**Product**
A low, driverless, battery-powered carrier for indoor use. It has a flat, fixed deck and can move in any direction. We sell it from a catalogue to integrators, who put their own fixtures on it.

**Why**
Integrators need to move heavy fixtures between stations in narrow aisles, where a carrier that must turn to change direction won't fit.

**Load and movement**
- 600 kg on the deck, its centre up to 100 mm to either side of the middle line
- Travels forwards, sideways and diagonally, and spins within a 1.95 m circle
- At least 1.2 m/s fully loaded
- Crosses 5 % ramps, 5 mm steps and 30 mm gaps

**Size and mass**
- At most 1,850 x 760 x 330 mm, everything included
- At most 320 kg with battery

**Power**
- 48 V; 8 hours on one charge at 570 W average
- Charges at our existing dock, whose two contacts are 90 mm apart, 180 mm above the floor, and meet one end of the carrier
- Also charges by hand from a plug
- One person with a trolley can change the battery while the load stays on the deck

**Safety and surroundings**
- Works among people, to ISO 3691-4, with an emergency stop on both long sides
- Dry indoor floors, IP20
- A dead carrier can be rolled out of the way

**For the integrator**
- A deck that can be drilled
- Power and data for the fixture at the deck

**Business**
- 150 a year
- Works cost up to 16,000 euros
- Processes and suppliers are open

---

**What the floor asks of the wheels**

I size at the limits: 600 kg of load and 320 kg of carrier, 920 kg in all. A 5 % ramp takes 451 N. Rolling loss at 2 % takes 181 N, and accelerating at 0.3 m/s² takes 276 N. That is 908 N.

Two fixed drive wheels are cheapest, but they can't go sideways. Four mecanum wheels can, but they need four traction drives, and their small rollers would meet every 30 mm gap with about 230 kg on each wheel. Four steered drives need eight servos. I choose two steered drive wheels on the middle line, 1,104 mm apart, with four castors outside them. This is the first choice that the cost limit makes for me.

Each drive wheel pushes 454 N, which is 34 N m at a 150 mm tyre. A 2.4 N m servo through a 16:1 planetary reducer gives 2.4 x 16 x 0.94 = 36 N m, and I rate it at 35. At 3,000 rpm it runs at 1.47 m/s.

**Keeping six wheels on the floor**

Six wheels on a rigid frame would leave some in the air at every step. A spring on the drive wheel is the usual cure. On a dusty floor with a friction of 0.4, 454 N needs 1.1 kN of wheel load. One end of the empty carrier weighs only 1.4 kN, so that spring would leave less than 0.3 kN on the castors, which alone keep the carrier upright sideways.

So each end gets a rocker without springs. Its pivot lies 88 mm from the drive wheel's axis and 95 mm from the castors' swivels. The wheel then takes about half of whatever that end weighs. As the castors swing on their 25 mm trail, the share varies from 44 to 58 %: 2.0 to 2.6 kN at the limit, 0.6 to 0.8 kN empty. A 5 mm step tilts the rocker by up to 1.8°, and it may swing 3.5° before it meets the shelf above.

The rocker is 12 mm S355 plate, cut as a horseshoe round the steering gear. Two ground 20 mm pins of C45 steel in PTFE-lined bushes carry it.

**Steering within 330 mm**

Height decides the drive unit. A motor and reducer standing above the wheel would need 150 + 214 = 364 mm. I lay them along the axle, with the reducer inside a hollow spindle within the wheel. Two 80 x 100 x 10 ball bearings on the spindle take the wheel load, so the reducer sees torque only. The worse loaded one carries 1.5 kN in straight running, against 15 kN static.

Above the tyre come a 15 mm turntable, a 22 mm crossed-roller ring, a 12 mm floating plate, the motor cables and an 8 mm deck. The top is at 300 mm. A 200 mm tyre would raise it to 350 mm.

Turning a loaded tyre on the spot takes about 0.6 x 2,600 N x 15 mm = 23 N m. A 0.64 N m servo, a 40:1 reducer and a 5:1 gear pair give 0.64 x 200 x 0.9 = 115 N m, which the driver holds to 60. Both wheels steer 120° each way. Limit switches follow at 122° and hard pins at 125°. Sliding contacts for motor current would add cost and wear, so the cables lie in a flat coil that winds and opens between a drum and a pan.

The wheel hangs from one leg, milled from 30 mm plate. It is 15 mm thick, but its ears keep the full 30 mm where they meet the turntable. The load acts 55 mm from the joint's middle: 2.6 kN x 55 mm = 143 N m. A full sideways skid could reach 400 N m. Four M8 screws, at about 25 kN each, would hold a 15 mm wide joint shut only up to 100 kN x 15/6 = 250 N m. At 30 mm they hold 500 N m. The ears grow away from the tyre, above the motor, and the turntable grows with them until its corners pass the stop pins by 2 mm. I accept one leg for a wheel that drops out with four screws, but the joint needs a proof test.

**A frame that lets the battery out**

The battery must leave under a loaded deck, so it lies low in the middle and slides out through a hatch in one long side. It is 540 x 405 x 120 mm and holds 48 V x 96 Ah = 4.6 kWh. Acetal runners reach the sill, and a thumb screw stops the case 260 mm out until the trolley is there.

This cuts a 564 mm window into each of the two webs that form the backbone. If all 920 kg stood in the middle between the pivots, the moment would be 2.9 kN m. Over 215 mm of height that puts 6.7 kN into each upper chord, or 8 MPa. If the strip above each window had to span it as a free beam, 4.5 kN x 564 mm / 4 = 636 N m would add about 24 MPa, so 5 mm webs are ample.

At 150 a year, a cast frame would never repay its patterns. Laser-cut S355 plate, slotted together and welded, needs only a fixture. Threads are tapped and pivot bores reamed after welding, when the plates have stopped moving. The deck is 8 mm S235, which an integrator can drill. It comes in two halves of about 33 kg, joined over a centre beam. The skins are 1.5 mm sheet with rolled corners, welded into one shell that drops over the frame with 2 mm of room at the sides and 3 mm at the ends. Shims take up the side gap. Round parts are turned. Only small plastic parts, such as the bumper caps at 600 a year of each kind, get a mould, and a simple one.

**Seeing all round, and getting at things**

Two 275° safety scanners sit in opposite corners. They look out through a slot 77 mm high and 75 mm deep between shell and deck. That is 215 mm up, too high to see the 200 mm body that ISO 3691-4 lays on the floor. The view must come down to about 140 mm, where it also passes under the charging contacts and the stop buttons. Castors and battery leave no room for a slot there, so the scanners must stand out past a slimmer shell. Switching edges run round the foot. The safety controller reads each wheel's speed on two channels, and its heading from the steering ring encoder's second channel.

Cables run over the equipment trays and down the side corridors, through rubber grommets. The steering units are lowered onto the rockers' posts from above, and the wheels are screwed on from below. Trays, wiring and battery follow, then the shell, and the deck last. The 24 V fuses, the converter and the charging contactor stand behind a side cover. The main fuse and the servo drivers lie under the deck, so reaching them means unloading. I accept that to keep their leads short.

**Against the brief**

- **Load, 600 kg:** to be tested. The frame has ample strength, but the wheel leg's joint needs its proof test, and so does the deck under loads that stand on small feet.
- **Load 100 mm off centre:** met standing still on a level floor. About 800 kg rests on the pivots. With the castors at their worst angle, trailing at 45° towards the carrier's ends and its middle line, they carry 88/201 of it, or 350 kg, at 207 mm, and 350 x 207 / 600 gives 120 mm. In a sidestep or across a ramp it is not met, and tall loads are to be tested there once the pivots have moved. Across a 5 % ramp, a load centre 400 mm above the floor uses up the spare 20 mm, and the carrier tips. The pivots must move towards the castors; how far has to be worked out against wheel grip and the castors' wheels, which swing past the pivots' lugs with about 10 mm to spare. A sidestep stopped from 1.47 m/s within 1 s, the longest that the safety controller allows, takes 1.47 / 9.81 x 400 = 60 mm, so sideways stops must be gentler and the scanners' fields longer. To keep within 20 mm, a stop would need 3 s and 2.2 m. That is too long among people, so the stop and the fields have to be worked out together with the moved pivots.
- **All directions:** met. The spin circle is 2 x (772 + 105) = 1,754 mm, of 1,950 allowed.
- **Speed:** met, 1.47 m/s against 1.2. Rolling fully loaded takes 7 N m a wheel, of 35.
- **Ramp:** met lengthways at the mass limit. A steady climb takes 24 N m a wheel and speeding up on the ramp 34, of 35. Sideways, it is not met with the load off centre and 400 mm up until the pivots have moved.
- **Steps and gaps:** the rocker has the travel; crossing them loaded is to be tested.
- **Size:** met as drawn, 1,680 x 686 x 300 mm over the bumpers, against 1,850 x 760 x 330. That leaves the moved scanners 85 mm at each end and 37 mm at each side, inside the 1.95 m spin circle; whether they keep to it has to be checked.
- **Mass:** likely, but not shown yet. The pieces weigh 291 kg, or about 301 with the larger pack, which leaves 19 kg for the cables and the changes to shell, scanner mounts, pivots and base plate. These have to be added up; to be confirmed on the scales.
- **Eight hours:** 570 W x 8 h = 4.56 kWh from a 4.6 kWh pack. It is met on paper with no reserve, and an aged pack will fall short; to be tested. To manage it with 80 % left, the pack must grow to 4.56 / 0.8 = 5.7 kWh, or 120 Ah, about 10 kg heavier. The bay has only a few millimetres left in height and depth, so it must be checked whether the cells fit the present case.
- **Charging:** met by hand, with a socket in a side panel. The dock contacts are 90 mm apart at 180 mm height as asked, but the bumper below stands 7.5 mm further out than they do, and the moved scanner at that end will stand out too, so the fit at the dock is to be tested. If the dock's contacts don't reach, the charging plate must come further out.
- **Battery change under load:** met. The pack slides out 4 mm below the tray bearers, and at a friction of 0.3 even the larger one takes a pull of only 52 x 9.81 x 0.3 = 153 N.
- **ISO 3691-4:** not met until the scanners look lower; the rest is to be tested. Each brake holds 4 x 16 / 0.075 = 853 N. An empty wheel grips with less than 500 N, so the drivers ramp the stop down before the brakes close. There is a stop button on each long side.
- **IP20:** not met as drawn. It lets no 12.5 mm ball in, but the base plate's air openings measure up to 215 x 180 mm and need perforated covers. The drive bays stay open below for the wheels, and the bulkheads' openings, up to 340 x 90 mm, lead on from there into the middle. So all electrical parts must each be IP20 themselves, and the two bare circuit boards need covers. With that done, it is to be tested. There is no fan.
- **Dead carrier:** met only while the battery lives or the holes in the deck are free. A button releases the brakes while the battery lives. Otherwise two jack screws at each end, reached through the deck, lift the drive wheel about 10 mm. A fixture over those holes blocks them, so the manual makes integrators leave a key's way to all four. Feeding the brakes from outside wouldn't do: the wheels stay as they were steered, and after a spin they stand across the carrier.
- **Fixture:** met, with a drillable deck and a power and data box (24 V 5 A and CAN) under a deck cover. Cables run within 2 mm of the deck's underside, so the manual must have it taken off for drilling, and screws must end within its 8 mm.
- **Cost:** not costed; parts and work have to be added up against the 16,000 euros before release. Two drive units instead of four, welded plate and few moulds serve it.

The model that follows doesn't have the changes to scanners, shell, base plate, circuit boards, pivots, sideways stops and battery pack yet. We can't release it until they are made.

design.py (build123d, millimetres) builds the pieces and their assembly, and ends with product, the parts list, where each made piece names the folder of its shop programs. Its other words: bodies: what moves as one, the first standing still; joins: how the copies of a body hold; joints: a tree, each at 0 in the pose drawn; stops: copies that meet at the end of a range; couples: gears, screws, belts and cables; rolls: how it runs on the floor; cables: drawn only; order: each copy with the way it comes from, and how far; show: about six seconds of the product at work; along: threaded on before the wire is fixed; carries: the load of its use; yearly: how many are made in a year; spec: the ratings, loads, sizes and flows of such a product; drives: what moves each axis; tools: tool points with their payload. Part 1 of 4:

FILE: design.py
"""Low omnidirectional carrier robot for 600 kg, on two steer-drive wheels, each of which shares a rocker with two castors.

The front is -x. The chassis is the same when turned half round, so most things are
described once, for the front end or the near (-y) side, and placed by BOTH.
"""
import math
from functools import cache

from build123d import *


def polar(radius, angle):
    return (radius * math.cos(math.radians(angle)), radius * math.sin(math.radians(angle)))


def circle_of(diameter, count, start=0):
    return [polar(diameter / 2, start + 360 * k / count) for k in range(count)]


def corners_of(length, width, x=0, y=0):
    return [(x + i * length / 2, y + j * width / 2) for i in (-1, 1) for j in (-1, 1)]


BOTH = [Location(), Rot(0, 0, 180)]
FLIP = Rot(180, 0, 0)
LOW = (Align.CENTER, Align.CENTER, Align.MIN)
HIGH = (Align.CENTER, Align.CENTER, Align.MAX)
CLEAR = {3: 3.4, 4: 4.5, 5: 5.5, 6: 6.6, 8: 9}  # ISO 273 medium
PITCH = {3: 0.5, 4: 0.7, 5: 0.8, 6: 1, 8: 1.25, 10: 1.5, 12: 1.75}
COUNTERBORE = {5: 9.5, 6: 11}  # for ISO 4762 heads
SINK = 2.24  # ISO 10642 head, in diameters
PLAY = 0.04  # taken off each pilot
TIGHT = 0.03  # taken off the reamer where a dowel is driven in
LEAD = 0.5  # lead-in chamfer
MOULD_WALL, DRAFT = 2.5, 1

# Body
HALF_L, HALF_W, CORNER_R = 825, 325, 90
GROUND, LEDGE_Z, TOP = 30, 215, 300
SHEET = 1.5
WALL_X, WALL_Y, WALL_TOP = HALF_L - SHEET, HALF_W - SHEET, LEDGE_Z - SHEET
ARC_X, ARC_Y = HALF_L - CORNER_R, HALF_W - CORNER_R
BAND_X, BAND_Y, BAND_TOP, BAND_CUT = 750, 250, 287, 63
BAND_SCREW_X, BAND_SCREW_Y, BAND_SCREW_Z = (-663, 710), (-168, 195), (234, 270)
POCKET_HALF, POCKET_Z = 65, 203
SKIN_SCREW_X, SKIN_SCREW_Z = (-320, 504), 101
LIGHT_Z, LIGHT_H, LIGHT_LEG = 148.5, 13, 38
LENS_T, HOLDER_LEG, HOLDER_Z, HOLDER_SLOT, HOLDER_STUD, STRIP = 2.5, 43, (-11, 29), (25, 20), 30, (4, 8)
HOLDER_R = CORNER_R - LENS_T
HATCH_X, HATCH_Z, HATCH_GAP = (-288, 354), (70, 200), 2
HINGE_X, HINGE_Z, HINGE_L, HINGE_KNUCKLE, HINGE_RISE, HINGE_LEAF = 353, (101, 169), 39, 7.6, 1.8, 2
HINGE_STUDS = (14, 11)  # from the pin, and from the hinge's middle
STIFFENER_X, STIFFENER_Z, STIFFENER_DEEP = (-280, 325), (168, 196), 14
PULL_AT, PULL_SIZE, PULL_R = (-237, 121), (24, 86), 4
PULL_DEEP, PULL_LIP, PULL_WALL, PULL_FLANGE_T, PULL_STUDS = 22, 12, 2, 3, [(24, -25), (24, 25)]
PANEL_AT, PANEL_SIZE = (-572.5, 152.5), (186, 110)
PANEL_SCREWS = [*corners_of(101, 101), (-89, -14), (89, -14)]
BUTTONS, STOP_AT = [(-60, 26.5), (0.5, 26.5)], (61, 26.5)
PANEL_FRAME, PANEL_OPENING, PANEL_FRAME_T = (226, 120), (165, 88), 3
SERVICE_Z, SERVICE_SIZE, SERVICE_LAND = 141, (500, 122), 12  # the cover in the far side
SERVICE_SCREWS = [point for part in (1, 3) for point in corners_of((SERVICE_SIZE[0] - SERVICE_LAND) / part, SERVICE_SIZE[1] - SERVICE_LAND)]
STUD_FOOT = (10, 1)  # the flange of a weld stud
SLOT_AT, SLOT_SIZE, SLOT_DEEP = (555, 138), (24, 120), 20
SLOT_FLANGE, SLOT_ROOT_R = (60, 132, 3), 1.5
SLOT_STUDS, ANTENNA_UP = [(-22, 0), (22, 0)], 37
EDGE_Z, EDGE_H, EDGE_SIDE, EDGE_END, EDGE_HALF, EDGE_END_X = 49, 25, 18, 15, 660, 749
CAP_H, CAP_TAB, CAP_TAB_L, CAP_SCREW_IN, SIDE_CAP, END_CAP = 28, 3, 17, 8, (20, EDGE_SIDE), (34, EDGE_END + 1)
CAP_SCREW_X = (EDGE_HALF + SIDE_CAP[0] + CAP_SCREW_IN, EDGE_END_X - END_CAP[0] - CAP_SCREW_IN)
EDGE_LEAD_X, EDGE_LEAD_Y = -560, 168
CHARGE_SIZE, CHARGE_Z, CHARGE_PAD = (200, 44), 180, (50, 28)
CHARGE_SCREWS, CHARGE_POLES = [(-86, 0), (86, 0)], [(-45, 0), (45, 0)]

# Deck
DECK_T, DECK_CHAMFER, SEAM = 8, 2, 1
DECK_Z = TOP - DECK_T
UNIT_X, DECK_HOLE_PITCH, DECK_HOLE = 552, 262, 40
RAIL_Y, RAIL_SCREW_X = 204, (-663, -412, 412, 710)
CENTRE_X, CENTRE_PITCH = 60, 40
SEAM_SCREW_X, SEAM_SCREW_Y = 12, (248, 299)
FIXTURE_HOLES = [(-374, -200), (-374, 200)]
SMALL_HOLE, SMALL_HOLE_Y, SMALL_HOLE_PITCH = 3.2, 250, 20
FRONT_SMALL_HOLES = [(first + SMALL_HOLE_PITCH * k, side * SMALL_HOLE_Y) for first, count in ((-660, 6), (-380, 4)) for k in range(count) for side in (-1, 1)]
REAR_SMALL_HOLES = [(-x, side * SMALL_HOLE_Y) for x in (300, 350, 610, 660) for side in (-1, 1)]
COVER_AT, COVER_SIZE, COVER_SUNK, COVER_LAND, COVER_R = (-107, 120), (154, 140), 3, 16, 7
COVER_SCREWS = corners_of(COVER_SIZE[0] - COVER_LAND, COVER_SIZE[1] - COVER_LAND)
STRAP, STRAP_T = (48, 74), 4

# Welded frame
PLATE, SHELF_T, RAIL_T, RAIL_W = 5, 6, 10, 36
BASE_Z = GROUND + PLATE
BAY_X = 347.5  # the bulkheads' inner faces
SIDE_GAP, END_GAP = 2, 3  # the welded shell drops over the welded frame with so much room
SIDE_Y, NOSE_X = WALL_Y - SIDE_GAP, WALL_X - END_GAP  # the outer faces of side rails and bumper plates
SIDE_RAIL_HALF, SIDE_RAIL_TOP, HORN_W, STRUT_X = 675, 64, 20, 602
EARS, EAR_TOP, MAGNET_X, MAGNET = [(-335, -267), (489, 519)], 115, -278, (12, 40)
WEB_IN, WEB_OUT = RAIL_Y - PLATE / 2, RAIL_Y + PLATE / 2
RAIL_Z = DECK_Z - RAIL_T
WEB_X = (-692, BAND_X - SHEET - PLATE)
SHELF_Z, SHELF_X, SHELF_Y, SHELF_WING_Y, SHELF_OPENING = 156, 793, 232, 293, (725, 190)
SHELF_TOP = SHELF_Z + SHELF_T
NOSE_W, RIB_Y, RIB_DEEP = 300, 120, 45
GROMMET_D, GROMMET_BORE = 40, 32
WEB_GROMMETS = [(side * x, 245) for x in (60, 130, 200, 260) for side in (-1, 1)]
BULKHEAD_GROMMETS = [(y, z) for y in (-265, 265) for z in (130, 185)]
BEARER_Z, BEARER_W, TRAY_T, TRAY_W, TRAY_SCREW_Y = 197, 45, 3, 360, 168
TRAY_Z = BEARER_Z + PLATE + TRAY_T
TRAY_X, TRAY_L, MIDDLE_L, TRAY_SCREW_IN = 221, 242, 196, 12
TUBE, BATTERY_RAIL_Y, BATTERY_RAIL_HALF = (40, 30, 3), -60, 255
RUNNER_HALF, RUNNER_W, RUNNER_T, RUNNER_SCREW_Y, RUNNER_SINK = 260, 48, 8, (-200, -60, 60, 200), (9, 3)
LIP_X, LIP_H, LIP_FLARE, RAMP = 14, 6, (10, 60), (4, 40)  # flare and ramp: so much over so long
BATTERY_X, BATTERY_SIZE, BATTERY_EAR, BATTERY_LEAD_IN = 20, (540, 405, 120), (290, 75), 8
BATTERY_Z = BASE_Z + TUBE[1] + RUNNER_T
RUNNER_X = BATTERY_SIZE[0] / 2 + 1 - LIP_X
OUT_STOP_Z, OUT_STOP_TRAVEL = 100, 260
OUT_STOP = (BATTERY_X + BATTERY_EAR[0], OUT_STOP_Z)
CASTOR_AT, CASTOR_D, CASTOR_H, CASTOR_TRAIL, CASTOR_BOLTS = (735, 225), 100, 135, 25, corners_of(80, 80)
CASTOR_PLATE, CASTOR_PLATE_T = 104, 8
BEAM_HUB, KEY_HOLE = (2 * CENTRE_X + CENTRE_PITCH + 26, CENTRE_PITCH + 26), 7.5

# Scanner, about the centre of the corner's arc, looking along +x
SCANNER = Location((-ARC_X, -ARC_Y, 190), (0, 0, 225))
SCANNER_SIZE, SCANNER_MID, SCANNER_BASE, SCANNER_TOP = (80, 100, 50), 22, 17, 97
SCANNER_SCREWS, LEVELLERS, SCANNER_PLATE_T = corners_of(50, 60, SCANNER_MID), [(5, -62), (5, 62), (-28, 0)], 8

# Drive unit, about its steering axis, heights from the floor
UNIT = Location((-UNIT_X, 0, 0), (0, 0, 180))
DECK_HOLES = corners_of(DECK_HOLE_PITCH, DECK_HOLE_PITCH)
STEER_RANGE, STEER_LIMIT, STEER_STOP = 120, 122, 125
TYRE_D, TYRE_W, HUB_D, RIM_D, TYRE_PRESS = 150, 60, 120, 128, 0.09
AXLE = Location(Plane.XZ) * Pos(0, TYRE_D / 2, 0)  # its z runs from the motor through the wheel
TABLE_Z, TABLE_T, TABLE_BORE, ARM_HALF = 165, 15, 70, 34
TABLE_TOP = TABLE_Z + TABLE_T
LEG_Y, LEG_T, LEG_HALF, LEG_EAR_HALF, LEG_EAR_H, LEG_EAR_T = 40, 15, 56, 89, 40, 30
LEG_SCREW_X, LEG_DOWEL_X = (-80, -65, 65, 80), (-31, 31)
DOWEL_SLOT, DOWEL_SLOT_DEEP = (8, 6), 11  # 6 H7 wide
CHANNEL_W, CHANNEL_DEEP, CHANNEL_END = 44, 6, -84
CABLE_GUARD, CABLE_GUARD_Y, CABLE_GUARD_GAP, CABLE_GUARD_SCREWS = (136, 88), -6, 5, [(-62, 0), (62, 0)]
REDUCER_SINK, SPINDLE_SINK = 7, 6.5
LEG_REAMED, POST_TAPPED, HUB_TAPPED, DRUM_TAPPED = 11, 18, 13, 7  # depths
SPINDLE_SCREWS = [polar(48, a) for a in (-25, 25, 90, 155, 205)]
WHEEL_BEARING, BEARING_AT = (80, 100, 10), (-26, 10)  # 61816-2RS
# The inner rings stand still and slide on (g6). The tyre closes the hub's bore by 0.02 more, which makes it N7; the C3 bearings keep some clearance
SPINDLE_SEAT, HUB_SEAT, HUB_SPIGOT = WHEEL_BEARING[0] - 0.02, WHEEL_BEARING[1] - 0.01, WHEEL_BEARING[1] - 0.15
SPINDLE_END, SPINDLE_WALL, SPINDLE_FLANGE = 28, 8, 9
CLIP_AT, CLIP_GROOVE, CLIP_SLOT = BEARING_AT[1] + WHEEL_BEARING[2], 76.5, 2.65  # DIN 471 80 x 2.5
HUB_SCREWS, HUB_COVER_T = circle_of(110, 6), 10
REDUCER_D, REDUCER_PILOT, REDUCER_SCREWS = 60, 40, circle_of(52, 4, 45)
TRACTION_RATIO, STEERING_RATIO = 16, 40
TRACTION_FLANGE, TRACTION_PILOT, TRACTION_SCREWS, TRACTION_L = 80, 70, circle_of(90, 4, 45), (84, 28, 16)
STEERING_FLANGE, STEERING_PILOT, STEERING_SCREWS, STEERING_L = 60, 50, circle_of(70, 4, 45), (58, 15)
TRACTION_REDUCER_L, TRACTION_ADAPTER_T, STEERING_REDUCER_L = 86, 10, 62
WHEEL_SHAFT, PINION_SHAFT, KEY, KEY_DEPTH = 16, 14, 5, 2.3  # DIN 6885
WHEEL_SHAFT_END, WHEEL_KEY_L, KEYWAY_R = 60, 25, 0.5
MODULE, RING_TEETH, PINION_TEETH, BACKLASH = 2, 100, 20, 0.1
PINION_Y = -MODULE * (RING_TEETH + PINION_TEETH) / 2
PINION_Z, PINION_W, RING_Z, RING_W, RING_WEB = TABLE_TOP + 1.5, 20, TABLE_TOP + 2, 18, 8
SLEW, SLEW_SINK, SLEW_CLEAR = (80, 165, 22), 5.4, 130
SLEW_Z, SLEW_SEAT, SLEW_PILOT = RING_Z + RING_WEB, SLEW[1] + PLAY, SLEW[0] - PLAY
SLEW_INNER, SLEW_OUTER = circle_of(97, 10), circle_of(148, 10)
FLOAT_T, FLOAT_RECESS = 12, 2
FLOAT_SIDE = [(98, 50), (149, 116), (149, 149), (116, 149), (56, 114), (-35, 114), (-68, 175), (-100, 175), (-147, 143), (-147, 117), (-98, 50)]
FLOAT_Z = SLEW_Z + SLEW[2] - FLOAT_RECESS
FLOAT_TOP = FLOAT_Z + FLOAT_T
CLAMP_HOLES, CLAMP_HOLE_D = corners_of(164, 164), 9  # for the mill's fixture, and then for cable ties
TABLE_CLAMP_HOLES = [(-68, 22), (68, 22), (-35, -50), (35, -50)]  # for the mill's fixture
ARM_END = PINION_Y - ARM_HALF
STOP_PIN, LIMIT_R, LIMIT_GAP = (16, 55), 135, 2
GUARD_HALF, GUARD_FROM, GUARD_TOP, GUARD_LOW = 26.5, -102, FLOAT_Z - LIMIT_GAP, TABLE_Z + 1
GUARD_SCREWS, GUARD_TAPPED = [(x, ARM_END, TABLE_Z + TABLE_T / 2) for x in (-8, 8)], 8


def met_at(angle, radius, half_width):
    """The two places on this radius that the steering arm reaches with so wide a side, when it has turned so far."""
    return [polar(radius, -90 + side * (angle + math.degrees(math.asin(half_width / radius)))) for side in (1, -1)]


STOP_PINS = met_at(STEER_STOP, -PINION_Y, ARM_HALF + STOP_PIN[0] / 2)
LIMIT_SWITCHES = met_at(STEER_LIMIT, LIMIT_R, GUARD_HALF)
READER_SCREWS, ENCODER_D, ENCODER_BORE, ENCODER_COLLAR = [(-8, 90), (8, 90)], 102, 66, 82
ENCODER_Z, ENCODER_TRACK, ENCODER_H, ENCODER_SET_AT = FLOAT_TOP + 2, 4, 12, (0, 90)
CABLE_BORE, CABLE_NECK, CLAMP_SEAT, CLAMP_T, CLAMP_SQUEEZE, CLAMP_SLIT = 50, 46, 20, 8, 2, 0.8
# place in the row through the hub, and diameter; in the coil they lie one on another in this order
HUB_CABLES = {"traction power": (4, 10), "traction encoder": (17, 6), "steering encoder": (-17, 6), "steering power": (-7, 7)}
HUB_TOP = ENCODER_Z + ENCODER_H + 1
DRUM_D, DRUM_T, DRUM_DRAFT, DRUM_GAP, DRUM_SCREWS = 144, 3, 0.75, (222, 300), circle_of(58, 3, 90)
PAN_STANDOFF, PAN_R, PAN_TAB_R, PAN_TAB_W, PAN_TABS, PAN_SCREWS = 20, 140, 143, 24, 8, circle_of(304, 4, 45)
PAN_Z = FLOAT_TOP + PAN_STANDOFF
COIL_TOP, COIL_START, COIL_WRAP = PAN_Z + 31, 202.5, 630

PIVOT_X, PIVOT_Z, ROCK = 88, 100, 3.5
ROCKER_Z, ROCKER_T, ROCKER_HALF, ROCKER_BORE, ROCKER_BEAM_X = CASTOR_H, 12, 198, 316, 196
ROCKER_TOP = ROCKER_Z + ROCKER_T
ROCKER_NECK_R = 15  # where each castor's pad runs into the arm
# so far before and behind the pivot, the rocker meets the shelf at the ends of its swing
ROCKER_REACH = (SHELF_Z - PIVOT_Z - (ROCKER_TOP - PIVOT_Z) * math.cos(math.radians(ROCK))) / math.sin(math.radians(ROCK))
ROCKER_CASTORS = [(CASTOR_AT[0] - UNIT_X, side * CASTOR_AT[1]) for side in (-1, 1)]
ROCKER_LUG_T, ROCKER_LUG_R, PIVOT_LUG_T, PIVOT_LUG_R = 12, 20, 15, 22
PIN_D, PIN_L, PIN_HEAD, PIN_RELIEF, PIN_SCREWS = 20, 30, (40, 5), (19.2, 2), circle_of(30, 3, 90)
PIN_SHANK = PIN_D - 0.04
BUSH_D, BUSH_L, BUSH_FLANGE, SIDE_PLAY = 23, 11.5, (30, 1.5), 0.2
PIVOT_SHIM_T = WEB_IN - ROCKER_HALF - BUSH_FLANGE[1] - SIDE_PLAY
POSTS = [*DECK_HOLES[2:], (-85, -158), (-85, 158)]
POST_D, POST_L, POST_FOOT, POST_SPIGOT = 25, FLOAT_Z - ROCKER_TOP, 14, (13.6, 6.5)
# Run down on the shelf's tabs through the deck's holes, two jack screws lift the wheel 10 clear, and a dead robot rolls on its castors
JACKS, JACK_L, JACK_TIP = DECK_HOLES[:2], 80, SHELF_TOP + 15
JACK_TAB = [(-110, 130), (-124, 116), (BAY_X + PLATE - UNIT_X, 116)]  # it runs on to the bulkhead, and is welded to it from below

# Turned pieces: their half sections, as (diameter, z) or (diameter, z, chamfer)
POST = [(0, -POST_SPIGOT[1]), (POST_SPIGOT[0], -POST_SPIGOT[1], LEAD), (POST_SPIGOT[0], 0), (POST_D, 0, LEAD), (POST_D, POST_L, LEAD), (POST_SPIGOT[0], POST_L),
        (POST_SPIGOT[0], POST_L + POST_SPIGOT[1], LEAD), (0, POST_L + POST_SPIGOT[1])]
PIVOT_PIN = [(0, -PIN_L), (PIN_SHANK, -PIN_L, 1), (PIN_SHANK, 0), (PIN_HEAD[0], 0, LEAD), (*PIN_HEAD, LEAD), (0, PIN_HEAD[1])]
RING_BLANK = [(SLEW_CLEAR, 0, LEAD), (MODULE * (RING_TEETH + 2), 0), (MODULE * (RING_TEETH + 2), RING_W), (180, RING_W), (180, 24, LEAD),
              (SLEW_SEAT, 24, 1), (SLEW_SEAT, RING_WEB), (SLEW_CLEAR, RING_WEB, LEAD)]
PINION_BLANK = [(PINION_SHAFT, 0, LEAD), (MODULE * (PINION_TEETH + 2), 0, LEAD), (MODULE * (PINION_TEETH + 2), PINION_W, LEAD), (PINION_SHAFT, PINION_W, LEAD)]
STEERING_HUB = [(CABLE_NECK, -4, 1.5), (TABLE_BORE - PLAY, -4, LEAD), (TABLE_BORE - PLAY, 0), (112, 0, LEAD), (112, SLEW_Z - TABLE_TOP, LEAD),
                (SLEW_PILOT, SLEW_Z - TABLE_TOP), (SLEW_PILOT, 30, 1), (72, 30), (72, ENCODER_Z - TABLE_TOP, LEAD), (ENCODER_BORE - PLAY, ENCODER_Z - TABLE_TOP),
                (ENCODER_BORE - PLAY, HUB_TOP - TABLE_TOP, LEAD), (CABLE_BORE, HUB_TOP - TABLE_TOP, 1), (CABLE_BORE, CLAMP_SEAT), (CABLE_NECK, CLAMP_SEAT)]
SPINDLE = [(REDUCER_D + 2, -LEG_Y - 4, LEAD), (TRACTION_PILOT - PLAY, -LEG_Y - 4, LEAD), (TRACTION_PILOT - PLAY, -LEG_Y), (112, -LEG_Y, LEAD),
           (112, SPINDLE_FLANGE - LEG_Y, LEAD), (85, SPINDLE_FLANGE - LEG_Y), (85, BEARING_AT[0]), (SPINDLE_SEAT, BEARING_AT[0]),
           (SPINDLE_SEAT, SPINDLE_END, 1), (REDUCER_PILOT, SPINDLE_END, LEAD), (REDUCER_PILOT, SPINDLE_END - SPINDLE_WALL, LEAD),
           (REDUCER_D + 2, SPINDLE_END - SPINDLE_WALL)]
WHEEL_HUB = [(95, -TYRE_W / 2, LEAD), (115, -TYRE_W / 2), (115, -TYRE_W / 2 - 3, LEAD), (RIM_D, -TYRE_W / 2 - 3, LEAD), (RIM_D, -TYRE_W / 2), (HUB_D + TYRE_PRESS, -TYRE_W / 2),
             (HUB_D + TYRE_PRESS, TYRE_W / 2, 1), (HUB_SEAT, TYRE_W / 2, LEAD), (HUB_SEAT, BEARING_AT[0]), (95, BEARING_AT[0])]
SPACER = [(94, BEARING_AT[0] + WHEEL_BEARING[2], 0.3), (HUB_SPIGOT, BEARING_AT[0] + WHEEL_BEARING[2], LEAD), (HUB_SPIGOT, BEARING_AT[1], LEAD),
          (94, BEARING_AT[1], 0.3)]
INNER_SPACER = [(80.15, BEARING_AT[0] + WHEEL_BEARING[2], LEAD), (86, BEARING_AT[0] + WHEEL_BEARING[2], 0.3), (86, BEARING_AT[1], 0.3), (80.15, BEARING_AT[1], LEAD)]
HUB_COVER = [(95, CLIP_AT, 0.3), (HUB_SPIGOT, CLIP_AT, LEAD), (HUB_SPIGOT, TYRE_W / 2), (RIM_D, TYRE_W / 2, LEAD),
             (RIM_D, TYRE_W / 2 + HUB_COVER_T, LEAD), (34, TYRE_W / 2 + HUB_COVER_T), (34, WHEEL_SHAFT_END, 1), (WHEEL_SHAFT, WHEEL_SHAFT_END, LEAD),
             (WHEEL_SHAFT, WHEEL_SHAFT_END - WHEEL_KEY_L, LEAD), (95, WHEEL_SHAFT_END - WHEEL_KEY_L)]

# Electrical units: place, case (x, y, height), screw holes, and plugs as name: (tip, way, cable diameter)
EAST, WEST, NORTH, SOUTH, UP, DOWN = (1, 0, 0), (-1, 0, 0), (0, 1, 0), (0, -1, 0), (0, 0, 1), (0, 0, -1)
FOOT_T, PLUG_L = 2, 10
STRIP_PLUG = ((HOLDER_R - LENS_T - STRIP[0] / 2, -HOLDER_LEG, 0), SOUTH, 4)


def plugs(size, way, height, **spots):
    """A row of plugs on one face of a case; each spot is (place along the face, cable diameter). On the top face, height is the row's x."""
    reach = [size[0] / 2 + PLUG_L, size[1] / 2 + PLUG_L, size[2] + PLUG_L]
    tip = lambda s: (way[0] * reach[0], s, height) if way[0] else (s, way[1] * reach[1], height) if way[1] else (height, s, reach[2])
    return {name: (tip(s), way, d) for name, (s, d) in spots.items()}


def unit_of(place, size, screws, *rows):
    return {"place": place, "size": size, "screws": screws, "plugs": {name: plug for row in rows for name, plug in row.items()}}


CONTROLLER = unit_of(Pos(-265, 65, TRAY_Z), size := (120, 160, 30), corners_of(80, 176),
                     plugs(size, EAST, 15, power=(-65, 6), ethernet=(-45, 6), safety=(-25, 5), lights=(-5, 5), speaker=(15, 4), battery=(35, 5), payload=(55, 6)),
                     plugs(size, UP, 30, front_can=(55, 5), rear_can=(-20, 5), charger=(-50, 4)))
SAFETY = unit_of(Pos(-260, -100, TRAY_Z), size := (130, 110, 25), [(-73, -28), (73, 28)],
                 plugs(size, EAST, 15, power=(-40, 5), brakes=(-15, 5), contactor=(15, 4), controller=(40, 5)),
                 plugs(size, UP, 50, rear_drives=(-40, 5), rear_speed=(-15, 5), rear_angle=(15, 4), rear_scanner=(40, 6)),
                 plugs(size, UP, 15, rear_edge=(-40, 4), reset=(-15, 4), far_edge=(15, 4), rear_stop=(40, 5)),
                 plugs(size, UP, -15, front_scanner=(-40, 6), front_stop=(-15, 5), front_drives=(40, 5)),
                 plugs(size, UP, -50, front_edge=(-40, 4), near_edge=(-15, 4), front_angle=(15, 4), front_speed=(40, 5)))
BRAKE_RELAY = unit_of(Pos(55, -100, TRAY_Z), size := (50, 90, 25), [(0, -53), (0, 53)],
                      plugs(size, WEST, 15, safety=(-30, 5)), plugs(size, UP, 0, rear=(-30, 5), front=(-10, 5), release=(10, 4), power=(30, 5)))
SWITCH = unit_of(Pos(-50, -100, TRAY_Z), size := (60, 90, 28), [(0, -53), (0, 53)],
                 plugs(size, WEST, 15, front_scanner=(-30, 6), controller=(10, 6), wireless=(30, 6)), plugs(size, UP, 0, rear_scanner=(-30, 6), power=(25, 4)))
WIRELESS = unit_of(Pos(-50, 15, TRAY_Z), size := (60, 80, 28), [(0, -48), (0, 48)],
                   plugs(size, WEST, 15, ethernet=(-25, 6)), plugs(size, UP, 0, power=(-25, 4), far_antenna=(25, 3), near_antenna=(5, 3)))
PAYLOAD_SOCKET = unit_of(Pos(-65, 120, TRAY_Z), size := (50, 40, 40), [(0, -28), (0, 28)], plugs(size, NORTH, 15, data=(-14, 6)), plugs(size, EAST, 15, power=(0, 6)))
MAIN_FUSE = unit_of(Pos(200, -115, TRAY_Z), size := (40, 70, 50), [(-28, 22), (28, -22)],
                    plugs(size, SOUTH, 40, battery=(0, 10)), plugs(size, EAST, 15, contactor=(10, 10)), plugs(size, WEST, 15, converter=(-15, 5)))
CONTACTOR = unit_of(Pos(200, -10, TRAY_Z), size := (50, 50, 56), [(0, -33), (0, 33)],
                    plugs(size, EAST, 15, fuse=(0, 10)), plugs(size, WEST, 15, bus=(0, 10)), plugs(size, WEST, 42, coil=(0, 4)))
BUS_BLOCK = unit_of(Pos(245, 95, TRAY_Z), size := (140, 50, 52), [(-15, -33), (15, 33)],
                    plugs(size, SOUTH, 40, minus=(15, 10), rear_traction=(50, 10)), plugs(size, NORTH, 40, rear_steering=(45, 8), converter=(-45, 5)),
                    plugs(size, WEST, 40, front_traction=(13, 10), front_steering=(-13, 8)), plugs(size, WEST, 15, plus=(0, 10)))
CONVERTER = unit_of(Pos(-155, 270, BASE_Z), size := (150, 70, 40), corners_of(166, 56),
                    plugs(size, EAST, 25, plus=(-16, 5), minus=(-3, 5), output=(14, 7)))
CHARGE_SWITCH = unit_of(Pos(195, 265, BASE_Z), size := (80, 70, 80), [(-48, 25), (48, -25)],
                        plugs(size, EAST, 65, plate=(10, 10)), plugs(size, UP, 5, battery=(-20, 10)), plugs(size, UP, -25, coil=(-20, 4)))
SPEAKER_AT, SPEAKER_SCREWS, SPEAKER_HOLE = (-302, 275), corners_of(53, 53), 58
DRIVER_Y, DRIVER_Z, DRIVER_H, DRIVER_T = 95, 198, 66, 31
TRACTION_DRIVER, STEERING_DRIVER = (160, DRIVER_H), (150, DRIVER_H)
BOARD_T, BOARD_CORNER, STANDOFF, FUSE_STANDOFF, POWER_HEADER_H, SIGNAL_HEADER_H = 1.6, 2, 10, 30, 9, 7
FUSE_BOARD_AT, FUSE_BOARD, FUSE_BOARD_SCREWS = Location((50, 262, BASE_Z), (0, 0, -90)), (70, 170), [*corners_of(60, 160), (-30, 10), (30, 10)]  # behind the service cover
FUSE_BOARD_IN, INLET_H = (-20, -30), 11  # an XT30 plug, so the converter's lead fits no output
FUSE_BOARD_OUT = {name: (20, -60 + 20 * k) for k, name in enumerate(("safety", "controller", "switch", "wireless", "payload", "lights", "drives"))}
LIGHT_BOARD_AT, LIGHT_BOARD, LIGHT_BOARD_SCREWS = (50, 50), (70, 90), corners_of(60, 80)
LIGHT_BOARD_IN, LIGHT_BOARD_CONTROL = (-20, -20), (-20, 10)
LIGHT_BOARD_OUT = [(25, -25 + 15 * k) for k in range(4)]
TRAYS = {"control": (-TRAY_X, TRAY_L, [CONTROLLER, SAFETY]), "network": (0, MIDDLE_L, [SWITCH, WIRELESS, PAYLOAD_SOCKET, BRAKE_RELAY]),
         "power": (TRAY_X, TRAY_L, [MAIN_FUSE, CONTACTOR, BUS_BLOCK])}


def near(x, z):
    """On the inner face of the near skin; its z points out of the robot."""
    return Location(Plane.XZ.offset(WALL_Y)) * Pos(x, z)


def across(x):
    """Upright and across the robot at x; its x is the robot's y, its y the height."""
    return Location(Plane.YZ.offset(x))


def spots(place, points, z=0):
    return [place * Pos(*point, z) for point in points]


def plan(places):
    return [(place.position.X, place.position.Y) for place in places]


def unit_screws(units):
    return [place for unit in units for place in spots(unit["place"], unit["screws"], FOOT_T)]


def tray_screws(length):
    return corners_of(length - 2 * TRAY_SCREW_IN, 2 * TRAY_SCREW_Y)


def driver_screws(size):
    return corners_of(size[0] + 12, size[1] - 16)


CORNERS = [Location((i * ARC_X, j * ARC_Y, LIGHT_Z), (0, 0, 90 * k)) for k, (i, j) in enumerate(((1, 1), (-1, 1), (-1, -1), (1, -1)))]
DECK_SCREWS = [(x, -RAIL_Y) for x in RAIL_SCREW_X if x < 0] + [(-x, RAIL_Y) for x in RAIL_SCREW_X if x > 0]
CENTRE_SCREWS = [(-CENTRE_X, 0), *corners_of(CENTRE_PITCH, CENTRE_PITCH, -CENTRE_X)]
SEAM_SCREWS = [(-SEAM_SCREW_X, side * y) for side in (-1, 1) for y in SEAM_SCREW_Y]
STRAP_Y = sum(SEAM_SCREW_Y) / 2
BOARD_POSTS = plan(spots(Pos(*LIGHT_BOARD_AT), LIGHT_BOARD_SCREWS))


# ---------------------------------------------------------------- sections that several pieces share

def inset(corners, by):
    """The open polyline that lies so far to the left of this one."""
    ways = [(Vector(b) - Vector(a)).normalized() for a, b in zip(corners, corners[1:])]
    lefts = [Vector(-way.Y, way.X) for way in ways]
    return [Vector(point) + (a + b) * (by / (1 + a.dot(b))) for point, a, b in zip(corners, lefts[:1] + lefts, lefts + lefts[-1:])]


def bent(corners, radius, thickness):
    """Section of a sheet whose outer face runs through the corners, turning left on this inner radius."""
    inner = inset(corners, thickness)
    with BuildSketch() as section:
        with BuildLine():
            FilletPolyline(*corners, radius=radius + thickness)
            FilletPolyline(*inner, radius=radius)
            Line(corners[0], inner[0])
            Line(corners[-1], inner[-1])
        make_face()
    return section.sketch


def round_corner(radius, leg):
    """Path round one of the body's corners, about the centre of its arc."""
    return [(radius, -leg), (radius, radius), (-leg, radius)]


def broken(profile):
    """A half section as (radius, z) points, with its chamfers cut."""
    points, out = [Vector(step[0] / 2, step[1]) for step in profile], []
    for k, (point, step) in enumerate(zip(points, profile)):
        beside = (points[k - 1], points[(k + 1) % len(points)])
        out += [point + (other - point).normalized() * step[2] for other in beside] if len(step) > 2 else [point]
    return [(point.X, point.Y) for point in out]


def half_section(profile):
    with BuildSketch(Plane.XZ) as section:
        with BuildLine():
            Polyline(*broken(profile), close=True)
        make_face()
    return section.sketch


def turned(profile):
    with BuildPart() as piece:
        revolve(half_section(profile), Axis.Z)
    return piece.part


def ring(bore, outside, z0, z1, edge=0):
    """Half section of a plain ring."""
    broke = (edge,) if edge else ()
    return [(bore, z0, *(broke if bore else ())), (outside, z0, *broke), (outside, z1, *broke), (bore, z1, *(broke if bore else ()))]


def mouths(builder, z, *diameters):
    """The edges where holes of these sizes open at this height."""
    return [edge for edge in builder.edges().filter_by(GeomType.CIRCLE) if abs(edge.arc_center.Z - z) < 0.01 and any(abs(2 * edge.radius - d) < 0.01 for d in diameters)]


def gear_outline(teeth):
    """Involute spur gear, 20 degrees, with a tooth on +x."""
    pitch = MODULE * teeth / 2
    base, root, tip = pitch * math.cos(math.radians(20)), pitch - 1.25 * MODULE, pitch + MODULE
    involute = lambda r: math.degrees(math.tan(math.acos(base / r)) - math.acos(base / r))
    half = lambda r: math.degrees((math.pi * MODULE / 2 - BACKLASH) / (2 * pitch)) + involute(pitch) - involute(max(r, base))
    start = max(base, root)
    radii = [start + (tip - start) * f for f in (0, 0.1, 0.3, 0.6, 1)]
    with BuildSketch() as outline:
        with BuildLine():
            for k in range(teeth):
                middle = 360 * k / teeth
                for side in (-1, 1):
                    Spline(*[polar(r, middle + side * half(r)) for r in radii])
                    if start > root:
                        Line(polar(root, middle + side * half(start)), polar(start, middle + side * half(start)))
                CenterArc((0, 0), tip, middle - half(tip), 2 * half(tip))
                CenterArc((0, 0), root, middle + half(start), 360 / teeth - 2 * half(start))
        make_face()
    return outline.sketch


def keyway(bore, corner=0):
    with BuildSketch() as slot:
        Rectangle(bore / 2 + KEY_DEPTH, KEY, align=(Align.MIN, Align.CENTER))
        if corner:
            fillet(slot.vertices(), corner)
    return slot.sketch


# ---------------------------------------------------------------- welded frame

def make_base_plate():
    """Its four horns run on under the side rails, and stiffen them."""
    with BuildPart() as plate:
        with BuildSketch():
            RectangleRounded(2 * SIDE_RAIL_HALF, 2 * SIDE_Y, 3)
            with Locations(*[turn * Pos(BAY_X + PLATE, 0) for turn in BOTH]):
                RectangleRounded(SIDE_RAIL_HALF, 2 * (SIDE_Y - HORN_W), 10, align=(Align.MIN, Align.CENTER), mode=Mode.SUBTRACT)
            with Locations(*corners_of(235, 200, BATTERY_X)):  # cooling air for the battery
                RectangleRounded(215, 180, 25, mode=Mode.SUBTRACT)
            with Locations(*[(BATTERY_X + side * 235 / 2, -256) for side in (-1, 1)]):
                RectangleRounded(215, 84, 25, mode=Mode.SUBTRACT)
            with Locations(SPEAKER_AT):
                with PolarLocations(SPEAKER_HOLE / 2 - 9, 6):
                    Circle(7, mode=Mode.SUBTRACT)
                Circle(7, mode=Mode.SUBTRACT)
            with Locations(*plan(spots(Pos(*SPEAKER_AT), SPEAKER_SCREWS) + spots(FUSE_BOARD_AT, FUSE_BOARD_SCREWS))):
                Circle(3 / 2, mode=Mode.SUBTRACT)
            with Locations(*plan(unit_screws([CONVERTER, CHARGE_SWITCH]))):
                Circle(4 / 2, mode=Mode.SUBTRACT)
        extrude(amount=PLATE)
    return plate.part


def make_web():
    """One side of the backbone; the battery goes through the near one's window."""
    with BuildPart() as web:
        with BuildSketch():
            Polygon((-BAY_X, BASE_Z), (BAY_X, BASE_Z), (BAY_X, SHELF_TOP), (WEB_X[1], SHELF_TOP), (WEB_X[1], RAIL_Z), (WEB_X[0], RAIL_Z),
                    (WEB_X[0], SHELF_TOP), (-BAY_X, SHELF_TOP), align=None)
            with Locations((BATTERY_X, BEARER_Z)):
                RectangleRounded(BATTERY_SIZE[0] + 24, BEARER_Z, 6, align=(Align.CENTER, Align.MAX), mode=Mode.SUBTRACT)
            with Locations((BATTERY_X, BATTERY_Z + LIP_H + 3)):  # the runners pass here
                RectangleRounded(2 * (RUNNER_X - TUBE[0] / 2 + RUNNER_W + 2), BATTERY_Z, 2, align=(Align.CENTER, Align.MAX), mode=Mode.SUBTRACT)
            with Locations((-505, 224), (505, 224)):
                RectangleRounded(210, 64, 30, mode=Mode.SUBTRACT)
            with Locations(OUT_STOP):
                Circle(8 / 2, mode=Mode.SUBTRACT)
            with Locations(*WEB_GROMMETS):
                Circle(GROMMET_D / 2, mode=Mode.SUBTRACT)
            with Locations(*[(x, RAIL_Z) for x in RAIL_SCREW_X]):  # room for the tap under each deck screw
                Circle(8, mode=Mode.SUBTRACT)
            with Locations(*[(x, z) for x in BAND_SCREW_X for z in BAND_SCREW_Z]):
                Circle(5 / 2, mode=Mode.SUBTRACT)
            with Locations(*[(BATTERY_X + side * BATTERY_EAR[0], BATTERY_Z + BATTERY_EAR[1]) for side in (-1, 1)]):
                Circle(5 / 2, mode=Mode.SUBTRACT)
        extrude(amount=PLATE)
    return web.part


def make_bulkhead():
    """Its shoulders carry the skin's ledge, and the webs drop into its slots."""
    with BuildPart() as bulkhead:
        with BuildSketch():
            side = [(305, BASE_Z), (305, WALL_TOP), (BAND_Y - SHEET - 0.5, WALL_TOP), (BAND_Y - SHEET - 0.5, RAIL_Z)]
            Polygon(*side, *[(-y, z) for y, z in side[::-1]], align=None)
            with Locations((-RAIL_Y, SHELF_TOP), (RAIL_Y, SHELF_TOP)):
                Rectangle(PLATE + 0.25, RAIL_Z, align=(Align.CENTER, Align.MIN), mode=Mode.SUBTRACT)
            with Locations((0, 100)):
                RectangleRounded(340, 90, 25, mode=Mode.SUBTRACT)
            with Locations((0, DRIVER_Z + DRIVER_H / 2 + 3)):  # the drivers' leads come over this edge
                RectangleRounded(348, RAIL_Z, 8, align=(Align.CENTER, Align.MIN), mode=Mode.SUBTRACT)
            with Locations(*BULKHEAD_GROMMETS):
                Circle(GROMMET_D / 2, mode=Mode.SUBTRACT)
            for y, size in ((DRIVER_Y, TRACTION_DRIVER), (-DRIVER_Y, STEERING_DRIVER)):
                with Locations((y, DRIVER_Z)):
                    with Locations(*driver_screws(size)):
                        Circle(4 / 2, mode=Mode.SUBTRACT)
        extrude(amount=PLATE)
    return bulkhead.part


def make_shelf():
    """The rocker hangs under it and stops on it; the drive unit comes up through its opening, and its wing carries the scanner."""
    with BuildPart() as shelf:
        with BuildSketch() as outline:
            tongue = [(-SHELF_X, -RIB_Y - 10), (PLATE - NOSE_X, -RIB_Y - 10)]
            Polygon((-BAY_X - PLATE, SHELF_Y), (-SHELF_X, SHELF_Y), *[(x, -y) for x, y in tongue], *tongue[::-1], (-SHELF_X, -SHELF_WING_Y), (-665, -SHELF_WING_Y),
                    (-600, -SHELF_Y), (-BAY_X - PLATE, -SHELF_Y), align=None)
            fillet(outline.vertices().group_by(Axis.Y)[0].sort_by(Axis.X)[0], 50)
            with Locations((-SHELF_OPENING[0], 0)):
                RectangleRounded(SHELF_X, 2 * SHELF_OPENING[1], 20, align=(Align.MIN, Align.CENTER), mode=Mode.SUBTRACT)
            tab = [(JACK_TAB[0][0], RAIL_Y), *JACK_TAB, (JACK_TAB[-1][0], RAIL_Y)]
            for side in (-1, 1):
                Polygon(*plan(spots(UNIT, [(x, side * y) for x, y in tab[::-side]])), align=None)
            with Locations(*plan(spots(SCANNER, LEVELLERS))):
                Circle(6 / 2, mode=Mode.SUBTRACT)
        extrude(amount=SHELF_T)
    return shelf.part


def make_pivot_lug():
    """About the rocker's pivot, +x toward the nose; it hangs from the shelf, under the web."""
    top = SHELF_Z - PIVOT_Z
    with BuildPart() as lug:
        with BuildSketch():
            Circle(PIVOT_LUG_R)
            Polygon((30, top), (-80, top), (-80, top - 8), polar(PIVOT_LUG_R, 225), polar(PIVOT_LUG_R, -10), (30, top - 8), align=None)
            Circle(PIN_D / 2, mode=Mode.SUBTRACT)
            with Locations(*PIN_SCREWS):
                Circle(5 / 2, mode=Mode.SUBTRACT)
        extrude(amount=PIVOT_LUG_T)
    return lug.part


def make_side_rail():
    """Backs the skin behind the side edge. Its ears take the skin screws; on the near side one holds the hatch's magnet."""
    with BuildPart() as rail:
        with BuildSketch() as outline:
            with Locations((0, BASE_Z)):
                Rectangle(2 * SIDE_RAIL_HALF, SIDE_RAIL_TOP - BASE_Z, align=(Align.CENTER, Align.MIN))
            for start, end in EARS:
                with Locations((start, BASE_Z)):
                    Rectangle(end - start, EAR_TOP - BASE_Z, align=(Align.MIN, Align.MIN))
            fillet(outline.vertices().group_by(Axis.Y)[-1], 6)
            for d, points in ((5, [(x, SKIN_SCREW_Z) for x in SKIN_SCREW_X]), (MAGNET[0], [(MAGNET_X, SKIN_SCREW_Z)]), (14, [(EDGE_LEAD_X, EDGE_Z)])):
                with Locations(*points):
                    Circle(d / 2, mode=Mode.SUBTRACT)
        extrude(amount=PLATE)
    return rail.part


def make_rail_strut():
    """Props the side rail's end against the pivot lug."""
    lug, rail = WEB_IN + PIVOT_LUG_T, SIDE_Y - PLATE
    with BuildPart() as strut:
        with BuildSketch():
            Polygon((lug, SHELF_Z), (lug, SHELF_Z - 32), (SIDE_Y - HORN_W, BASE_Z), (rail, BASE_Z), (rail, SIDE_RAIL_TOP), (SHELF_Y, SHELF_Z), align=None)
        extrude(amount=PLATE)
    return strut.part


def make_end_plate():
    with BuildPart() as plate:
        with BuildSketch():
            with Locations((-180, SHELF_TOP)):
                Rectangle(180 + SHELF_Y, RAIL_Z - SHELF_TOP, align=(Align.MIN, Align.MIN))
            with Locations((-72, 222), (98, 222)):
                RectangleRounded(150, 80, 25, mode=Mode.SUBTRACT)
            with Locations(*[(y, z) for y in BAND_SCREW_Y for z in BAND_SCREW_Z]):
                Circle(5 / 2, mode=Mode.SUBTRACT)
        extrude(amount=PLATE)
    return plate.part


def make_bumper_plate():
    """Backs the end skin behind the bumper and the charging plate."""
    with BuildPart() as plate:
        with BuildSketch() as outline:
            side = [(NOSE_W / 2, BASE_Z), (NOSE_W / 2, SIDE_RAIL_TOP + 10), (RIB_Y + 10, SIDE_RAIL_TOP + 30), (RIB_Y + 10, WALL_TOP - 3)]
            Polygon(*side, *[(-y, z) for y, z in side[::-1]], align=None)
            fillet(outline.vertices(), 8)
            with Locations((0, 112)):
                RectangleRounded(210, 74, 20, mode=Mode.SUBTRACT)
            with Locations((0, CHARGE_Z)):
                RectangleRounded(110, 28, 10, mode=Mode.SUBTRACT)
                with Locations(*CHARGE_SCREWS):
                    Circle(5 / 2, mode=Mode.SUBTRACT)
        extrude(amount=PLATE)
    return plate.part


def make_bumper_rib():
    """Between bumper plate and shelf; x runs in from the plate."""
    with BuildPart() as rib:
        with BuildSketch():
            Polygon((0, SHELF_Z), (0, BASE_Z), (8, BASE_Z), (RIB_DEEP, SHELF_Z - 8), (RIB_DEEP, SHELF_Z), align=None)
        extrude(amount=PLATE)
    return rib.part


def make_top_rail():
    with BuildPart() as rail:
        with BuildSketch():
            with Locations((WEB_X[0], 0)):
                RectangleRounded(WEB_X[1] - WEB_X[0], RAIL_W, 2, align=(Align.MIN, Align.CENTER))
            with Locations(*[(x, 0) for x in RAIL_SCREW_X]):
                Circle(8 / 2, mode=Mode.SUBTRACT)
        extrude(amount=RAIL_T)
    return rail.part


def make_centre_beam():
    """Lies under the deck's seam and ties both halves."""
    with BuildPart() as beam:
        with BuildSketch():
            Rectangle(RAIL_W, 2 * RAIL_Y - RAIL_W)
            RectangleRounded(*BEAM_HUB, 10)
            with Locations(*[(x, y) for x, y in BOARD_POSTS + plan(unit_screws([WIRELESS])) if abs(y) <= BEAM_HUB[1] / 2]):  # a key reaches the screws below
                Circle(KEY_HOLE / 2, mode=Mode.SUBTRACT)
            with Locations(*[(side * x, y) for side in (-1, 1) for x, y in CENTRE_SCREWS]):
                Circle(5 / 2, mode=Mode.SUBTRACT)
        extrude(amount=RAIL_T)
    return beam.part


def make_tray_bearer():
    """It also holds the battery down while it is drawn."""
    with BuildPart() as bearer:
        with BuildSketch():
            with Locations((0, WEB_IN)):
                Rectangle(2 * BAY_X - 4, BEARER_W, align=(Align.CENTER, Align.MAX))
            with Locations(*[(x + u, v) for x, length, _ in TRAYS.values() for u, v in tray_screws(length) if v > 0]):
                Circle(4 / 2, mode=Mode.SUBTRACT)
        extrude(amount=PLATE)
    return bearer.part


def make_battery_rail():
    with BuildPart() as rail:
        with BuildSketch(Plane.XZ):
            RectangleRounded(TUBE[0], TUBE[1], 1.5 * TUBE[2])
            RectangleRounded(TUBE[0] - 2 * TUBE[2], TUBE[1] - 2 * TUBE[2], 0.5 * TUBE[2], mode=Mode.SUBTRACT)
        extrude(amount=BATTERY_RAIL_HALF, both=True)
        with Locations(*[(0, y, TUBE[1] / 2) for y in RUNNER_SCREW_Y]):
            Hole(4 / 2, TUBE[2] + 1)
    return rail.part


RUNNER_EDGE, RAMP_START = RUNNER_W - TUBE[0] / 2, RUNNER_HALF - RAMP[1]
LIP_END = [(LIP_X, RAMP_START - LIP_FLARE[1]), (LIP_X + LIP_FLARE[0], RAMP_START), (RUNNER_EDGE, RAMP_START)]


def make_runner():
    """Acetal slide for the battery. It reaches the hatch's sill, where a ramp starts below the sill and a flared lip gathers the battery's side."""
    with BuildPart() as runner:
        with BuildSketch(Plane.YZ.offset(RUNNER_EDGE)):
            end = [(RUNNER_HALF, 0), (RUNNER_HALF, RUNNER_T - RAMP[0]), (RAMP_START, RUNNER_T)]
            Polygon(*end, *[(-y, z) for y, z in end[::-1]], align=None)
        extrude(amount=-RUNNER_W)
        with BuildSketch(Plane.XY.offset(RUNNER_T)):
            Polygon(*LIP_END[::-1], *[(x, -y) for x, y in LIP_END], align=None)
        extrude(amount=LIP_H)
        with Locations(*[(0, y, RUNNER_T) for y in RUNNER_SCREW_Y]):
            CounterBoreHole(CLEAR[4] / 2, RUNNER_SINK[0] / 2, RUNNER_SINK[1])
    return runner.part


def tray(name, tapped_m3=()):
    x, length, units = TRAYS[name]
    with BuildPart() as plate:
        with BuildSketch():
            RectangleRounded(length, TRAY_W, 6)
            with Locations(*tray_screws(length)):
                Circle(CLEAR[5] / 2, mode=Mode.SUBTRACT)  # wide for M4, as the bearers are welded
            for d, points in ((4, plan(unit_screws(units))), (3, tapped_m3)):
                for u, v in points:
                    with Locations((u - x, v)):
                        Circle(d / 2, mode=Mode.SUBTRACT)
        extrude(amount=TRAY_T)
    return plate.part


def make_control_tray():
    return tray("control")


def make_network_tray():
    return tray("network", BOARD_POSTS)


def make_power_tray():
    return tray("power")


def board(size, screws):
    with BuildPart() as bare:
        with BuildSketch():
            RectangleRounded(*size, BOARD_CORNER)
            with Locations(*screws):
                Circle(3.2 / 2, mode=Mode.SUBTRACT)
        extrude(amount=BOARD_T)
    return bare.part


def make_fuse_board():
    return board(FUSE_BOARD, FUSE_BOARD_SCREWS)


def make_light_board():
    return board(LIGHT_BOARD, LIGHT_BOARD_SCREWS)


def make_scanner_plate():
    with BuildPart() as plate:
        with BuildSketch() as outline:
            side = [(58, 40), (14, 73), (-6, 73), (-14, 42), (-39, 8)]
            Polygon(*side, *[(x, -y) for x, y in side[::-1]], align=None)
            fillet(outline.vertices(), 6)
            with Locations(*LEVELLERS):
                Circle(CLEAR[6] / 2, mode=Mode.SUBTRACT)
            with Locations(*SCANNER_SCREWS):
                Circle(CLEAR[5] / 2, mode=Mode.SUBTRACT)
        extrude(amount=SCANNER_PLATE_T)
    return plate.part


# ---------------------------------------------------------------- deck

def deck_half():
    with BuildPart() as deck:
        with BuildSketch() as outline:
            with Locations((-SEAM / 2, 0)):
                Rectangle(HALF_L - SEAM / 2, 2 * HALF_W, align=(Align.MAX, Align.CENTER))
            fillet(outline.vertices().group_by(Axis.X)[0], CORNER_R)
        extrude(amount=DECK_T)
        chamfer(deck.edges().group_by(Axis.Z)[-1], DECK_CHAMFER)
        with Locations(*spots(UNIT, DECK_HOLES, DECK_T)):  # a key reaches the jack screws and two of the posts' screws here
            Hole(DECK_HOLE / 2)
        under = deck.faces().sort_by(Axis.Z)[0]
        chamfer([*under.edges(), *mouths(deck, DECK_T, DECK_HOLE)], LEAD)  # hands meet these edges
        for d, points in ((8, DECK_SCREWS), (5, CENTRE_SCREWS)):
            with Locations(*spots(Location(), points, DECK_T)):
                CounterSinkHole(CLEAR[d] / 2, SINK * d / 2, counter_sink_angle=90)
    return deck.part

def make_front_deck():
    with BuildPart() as deck:
        add(deck_half())
        with BuildSketch(Plane.XY.offset(DECK_T)):
            with Locations(COVER_AT):
                RectangleRounded(*COVER_SIZE, COVER_R)
        extrude(amount=-COVER_SUNK - SHEET, mode=Mode.SUBTRACT)
        chamfer(deck.edges(Select.LAST).group_by(Axis.Z)[-1], LEAD)
        with BuildSketch():
            with Locations(COVER_AT):  # the payload's cable comes up here
                RectangleRounded(COVER_SIZE[0] - 2 * COVER_LAND, COVER_SIZE[1] - 2 * COVER_LAND, COVER_R)
        extrude(amount=DECK_T, mode=Mode.SUBTRACT)
        lower, _, upper = deck.edges(Select.LAST).group_by(Axis.Z)
        chamfer(lower + upper, LEAD)
        with BuildSketch():
            with Locations(COVER_AT):
                with Locations(*COVER_SCREWS):
                    Circle(3 / 2)
            with Locations(*FIXTURE_HOLES):
                Circle(6 / 2)
            with Locations(*FRONT_SMALL_HOLES):
                Circle(SMALL_HOLE / 2)
        extrude(amount=DECK_T, mode=Mode.SUBTRACT)
    return deck.part


def make_rear_deck():
    with BuildPart() as deck:
        add(deck_half())
        with Locations(*spots(Location(), SEAM_SCREWS, DECK_T)):
            CounterSinkHole(CLEAR[4] / 2, SINK * 4 / 2, counter_sink_angle=90)
        with Locations(*REAR_SMALL_HOLES):
            Hole(SMALL_HOLE / 2)
    return deck.part


def make_deck_cover():
    with BuildPart() as cover:
        with BuildSketch():
            RectangleRounded(COVER_SIZE[0] - 1, COVER_SIZE[1] - 1, COVER_R)
            with Locations(*COVER_SCREWS):
                Circle(CLEAR[3] / 2, mode=Mode.SUBTRACT)
        extrude(amount=SHEET)
    return cover.part


def make_seam_strap():
    """Screwed under the rear deck, it carries the front deck's overhanging corner level with it."""
    with BuildPart() as strap:
        with BuildSketch():
            RectangleRounded(*STRAP, 5)
            with Locations(*[(SEAM_SCREW_X, y - STRAP_Y) for y in SEAM_SCREW_Y]):
                Circle(4 / 2, mode=Mode.SUBTRACT)
        extrude(amount=STRAP_T)
    return strap.part


# ---------------------------------------------------------------- skins

SKIN = [(0, HALF_W), (-HALF_L, HALF_W), (-HALF_L, -HALF_W), (0, -HALF_W)]
BAND = [(BAND_X - BAND_CUT - 1, BAND_Y), (-BAND_X, BAND_Y), (-BAND_X, BAND_CUT - BAND_Y), (BAND_CUT - BAND_X - 1, 1 - BAND_Y)]
NEAR_WALL = Plane.XZ.offset(WALL_Y - 1)
FAR_WALL = Plane(Rot(0, 0, 180) * Location(NEAR_WALL))
END_WALL = Plane.YZ.offset(-HALF_L - 1)


def side_openings():
    with BuildSketch() as openings:
        with Locations(PANEL_AT):
            Rectangle(PANEL_SIZE[0] + 1, PANEL_SIZE[1] + 1)
        with Locations(SLOT_AT):
            Rectangle(*SLOT_SIZE)
        with Locations(*[(x, SKIN_SCREW_Z) for x in SKIN_SCREW_X]):
            Circle(CLEAR[6] / 2)  # wide for M5; the frame is drilled through these holes, with the shell on it
        with Locations(*[(side * x, EDGE_Z) for side in (-1, 1) for x in CAP_SCREW_X]):
            Circle(5.4 / 2)  # M4 clinch nut
        with Locations((EDGE_LEAD_X, EDGE_Z)):
            Circle(4)
    return openings.sketch


def knuckle_room():
    with BuildSketch() as room:
        with Locations(*[(HINGE_X, z) for z in HINGE_Z]):
            Rectangle(HINGE_KNUCKLE + 1, HINGE_L + 1)
    return room.sketch


def hatch_opening():
    with BuildSketch() as opening:
        with Locations((HATCH_X[0], HATCH_Z[0])):
            RectangleRounded(HATCH_X[1] - HATCH_X[0], HATCH_Z[1] - HATCH_Z[0], 4, align=(Align.MIN, Align.MIN))
        add(knuckle_room())
    return opening.sketch


def service_opening():
    with BuildSketch() as opening:
        with Locations((0, SERVICE_Z)):
            RectangleRounded(SERVICE_SIZE[0] + 1, SERVICE_SIZE[1] + 1, 7.5)
    return opening.sketch


def skin_half():
    with BuildPart() as skin:
        extrude(Pos(0, 0, GROUND) * bent(SKIN, CORNER_R - SHEET, SHEET), WALL_TOP - GROUND, dir=UP)
        for wall in (NEAR_WALL, FAR_WALL):
            extrude(wall * side_openings(), SHEET + 2, dir=wall.z_dir, mode=Mode.SUBTRACT)
        for corner in CORNERS[1:3]:
            extrude(corner * bent(round_corner(CORNER_R + 1, LIGHT_LEG), CORNER_R - 3, 4), LIGHT_H / 2, both=True, mode=Mode.SUBTRACT)
        with Locations((-ARC_X + 2, -ARC_Y + 2, POCKET_Z)):  # the scanner looks out over this corner
            Box(2 * CORNER_R, 2 * CORNER_R, LEDGE_Z, align=(Align.MAX, Align.MAX, Align.MIN), mode=Mode.SUBTRACT)
        with Locations(END_WALL * Pos(EDGE_LEAD_Y, EDGE_Z)):
            Hole(4, SHEET + 2)
    return skin.part


def make_front_skin():
    with BuildPart() as skin:
        add(skin_half())
        extrude(NEAR_WALL * hatch_opening(), SHEET + 2, dir=NEAR_WALL.z_dir, mode=Mode.SUBTRACT)
        extrude(FAR_WALL * service_opening(), SHEET + 2, dir=FAR_WALL.z_dir, mode=Mode.SUBTRACT)
    return skin.part


def make_rear_skin():
    with BuildPart() as skin:
        add(skin_half())
        extrude(FAR_WALL * hatch_opening(), SHEET + 2, dir=FAR_WALL.z_dir, mode=Mode.SUBTRACT)
        extrude(NEAR_WALL * service_opening(), SHEET + 2, dir=NEAR_WALL.z_dir, mode=Mode.SUBTRACT)
        with BuildSketch(END_WALL):
            with Locations((0, CHARGE_Z)):
                RectangleRounded(CHARGE_SIZE[0] + 2, CHARGE_SIZE[1] + 2, 9)
        extrude(amount=SHEET + 2, mode=Mode.SUBTRACT)
    return skin.part


def make_ledge():
    """The skin's top, from one scanner pocket round the far corner to the other."""
    reach = POCKET_HALF * math.sqrt(2)
    with BuildSketch() as pocket:
        Polygon((reach - HALF_L, -HALF_W), (-686, -278), (-660, -278), (-660, -268), (BAND_CUT - BAND_X, -268), (BAND_CUT - BAND_X, BAND_CUT - BAND_Y),
                (-779, BAND_CUT - BAND_Y), (-HALF_L, reach - HALF_W), (-HALF_L, -HALF_W), align=None)
    with BuildSketch() as rim:
        RectangleRounded(2 * HALF_L, 2 * HALF_W, CORNER_R)
        RectangleRounded(2 * BAND_X + 2, 2 * BAND_Y + 2, 3, mode=Mode.SUBTRACT)
        for turn in BOTH:
            add(turn * pocket.sketch, mode=Mode.SUBTRACT)
    with BuildPart() as ledge:
        extrude(rim.faces().sort_by(Axis.Y)[-1], SHEET, dir=UP)
    return ledge.part


def make_band():
    """Closes the frame under the deck: the far side, the front, and the bevel behind the scanner."""
    with BuildPart() as band:
        extrude(Pos(0, 0, WALL_TOP) * bent(BAND, SHEET, SHEET), BAND_TOP - WALL_TOP, dir=UP)
        with Locations(*[Plane.XZ.offset(-BAND_Y) * Pos(-x, z) for x in BAND_SCREW_X for z in BAND_SCREW_Z]):
            Hole(6 / 2, SHEET + 1)
        with Locations(*[Plane.YZ.offset(-BAND_X) * Pos(y, z) for y in BAND_SCREW_Y for z in BAND_SCREW_Z]):
            Hole(6 / 2, SHEET + 1)
    return band.part
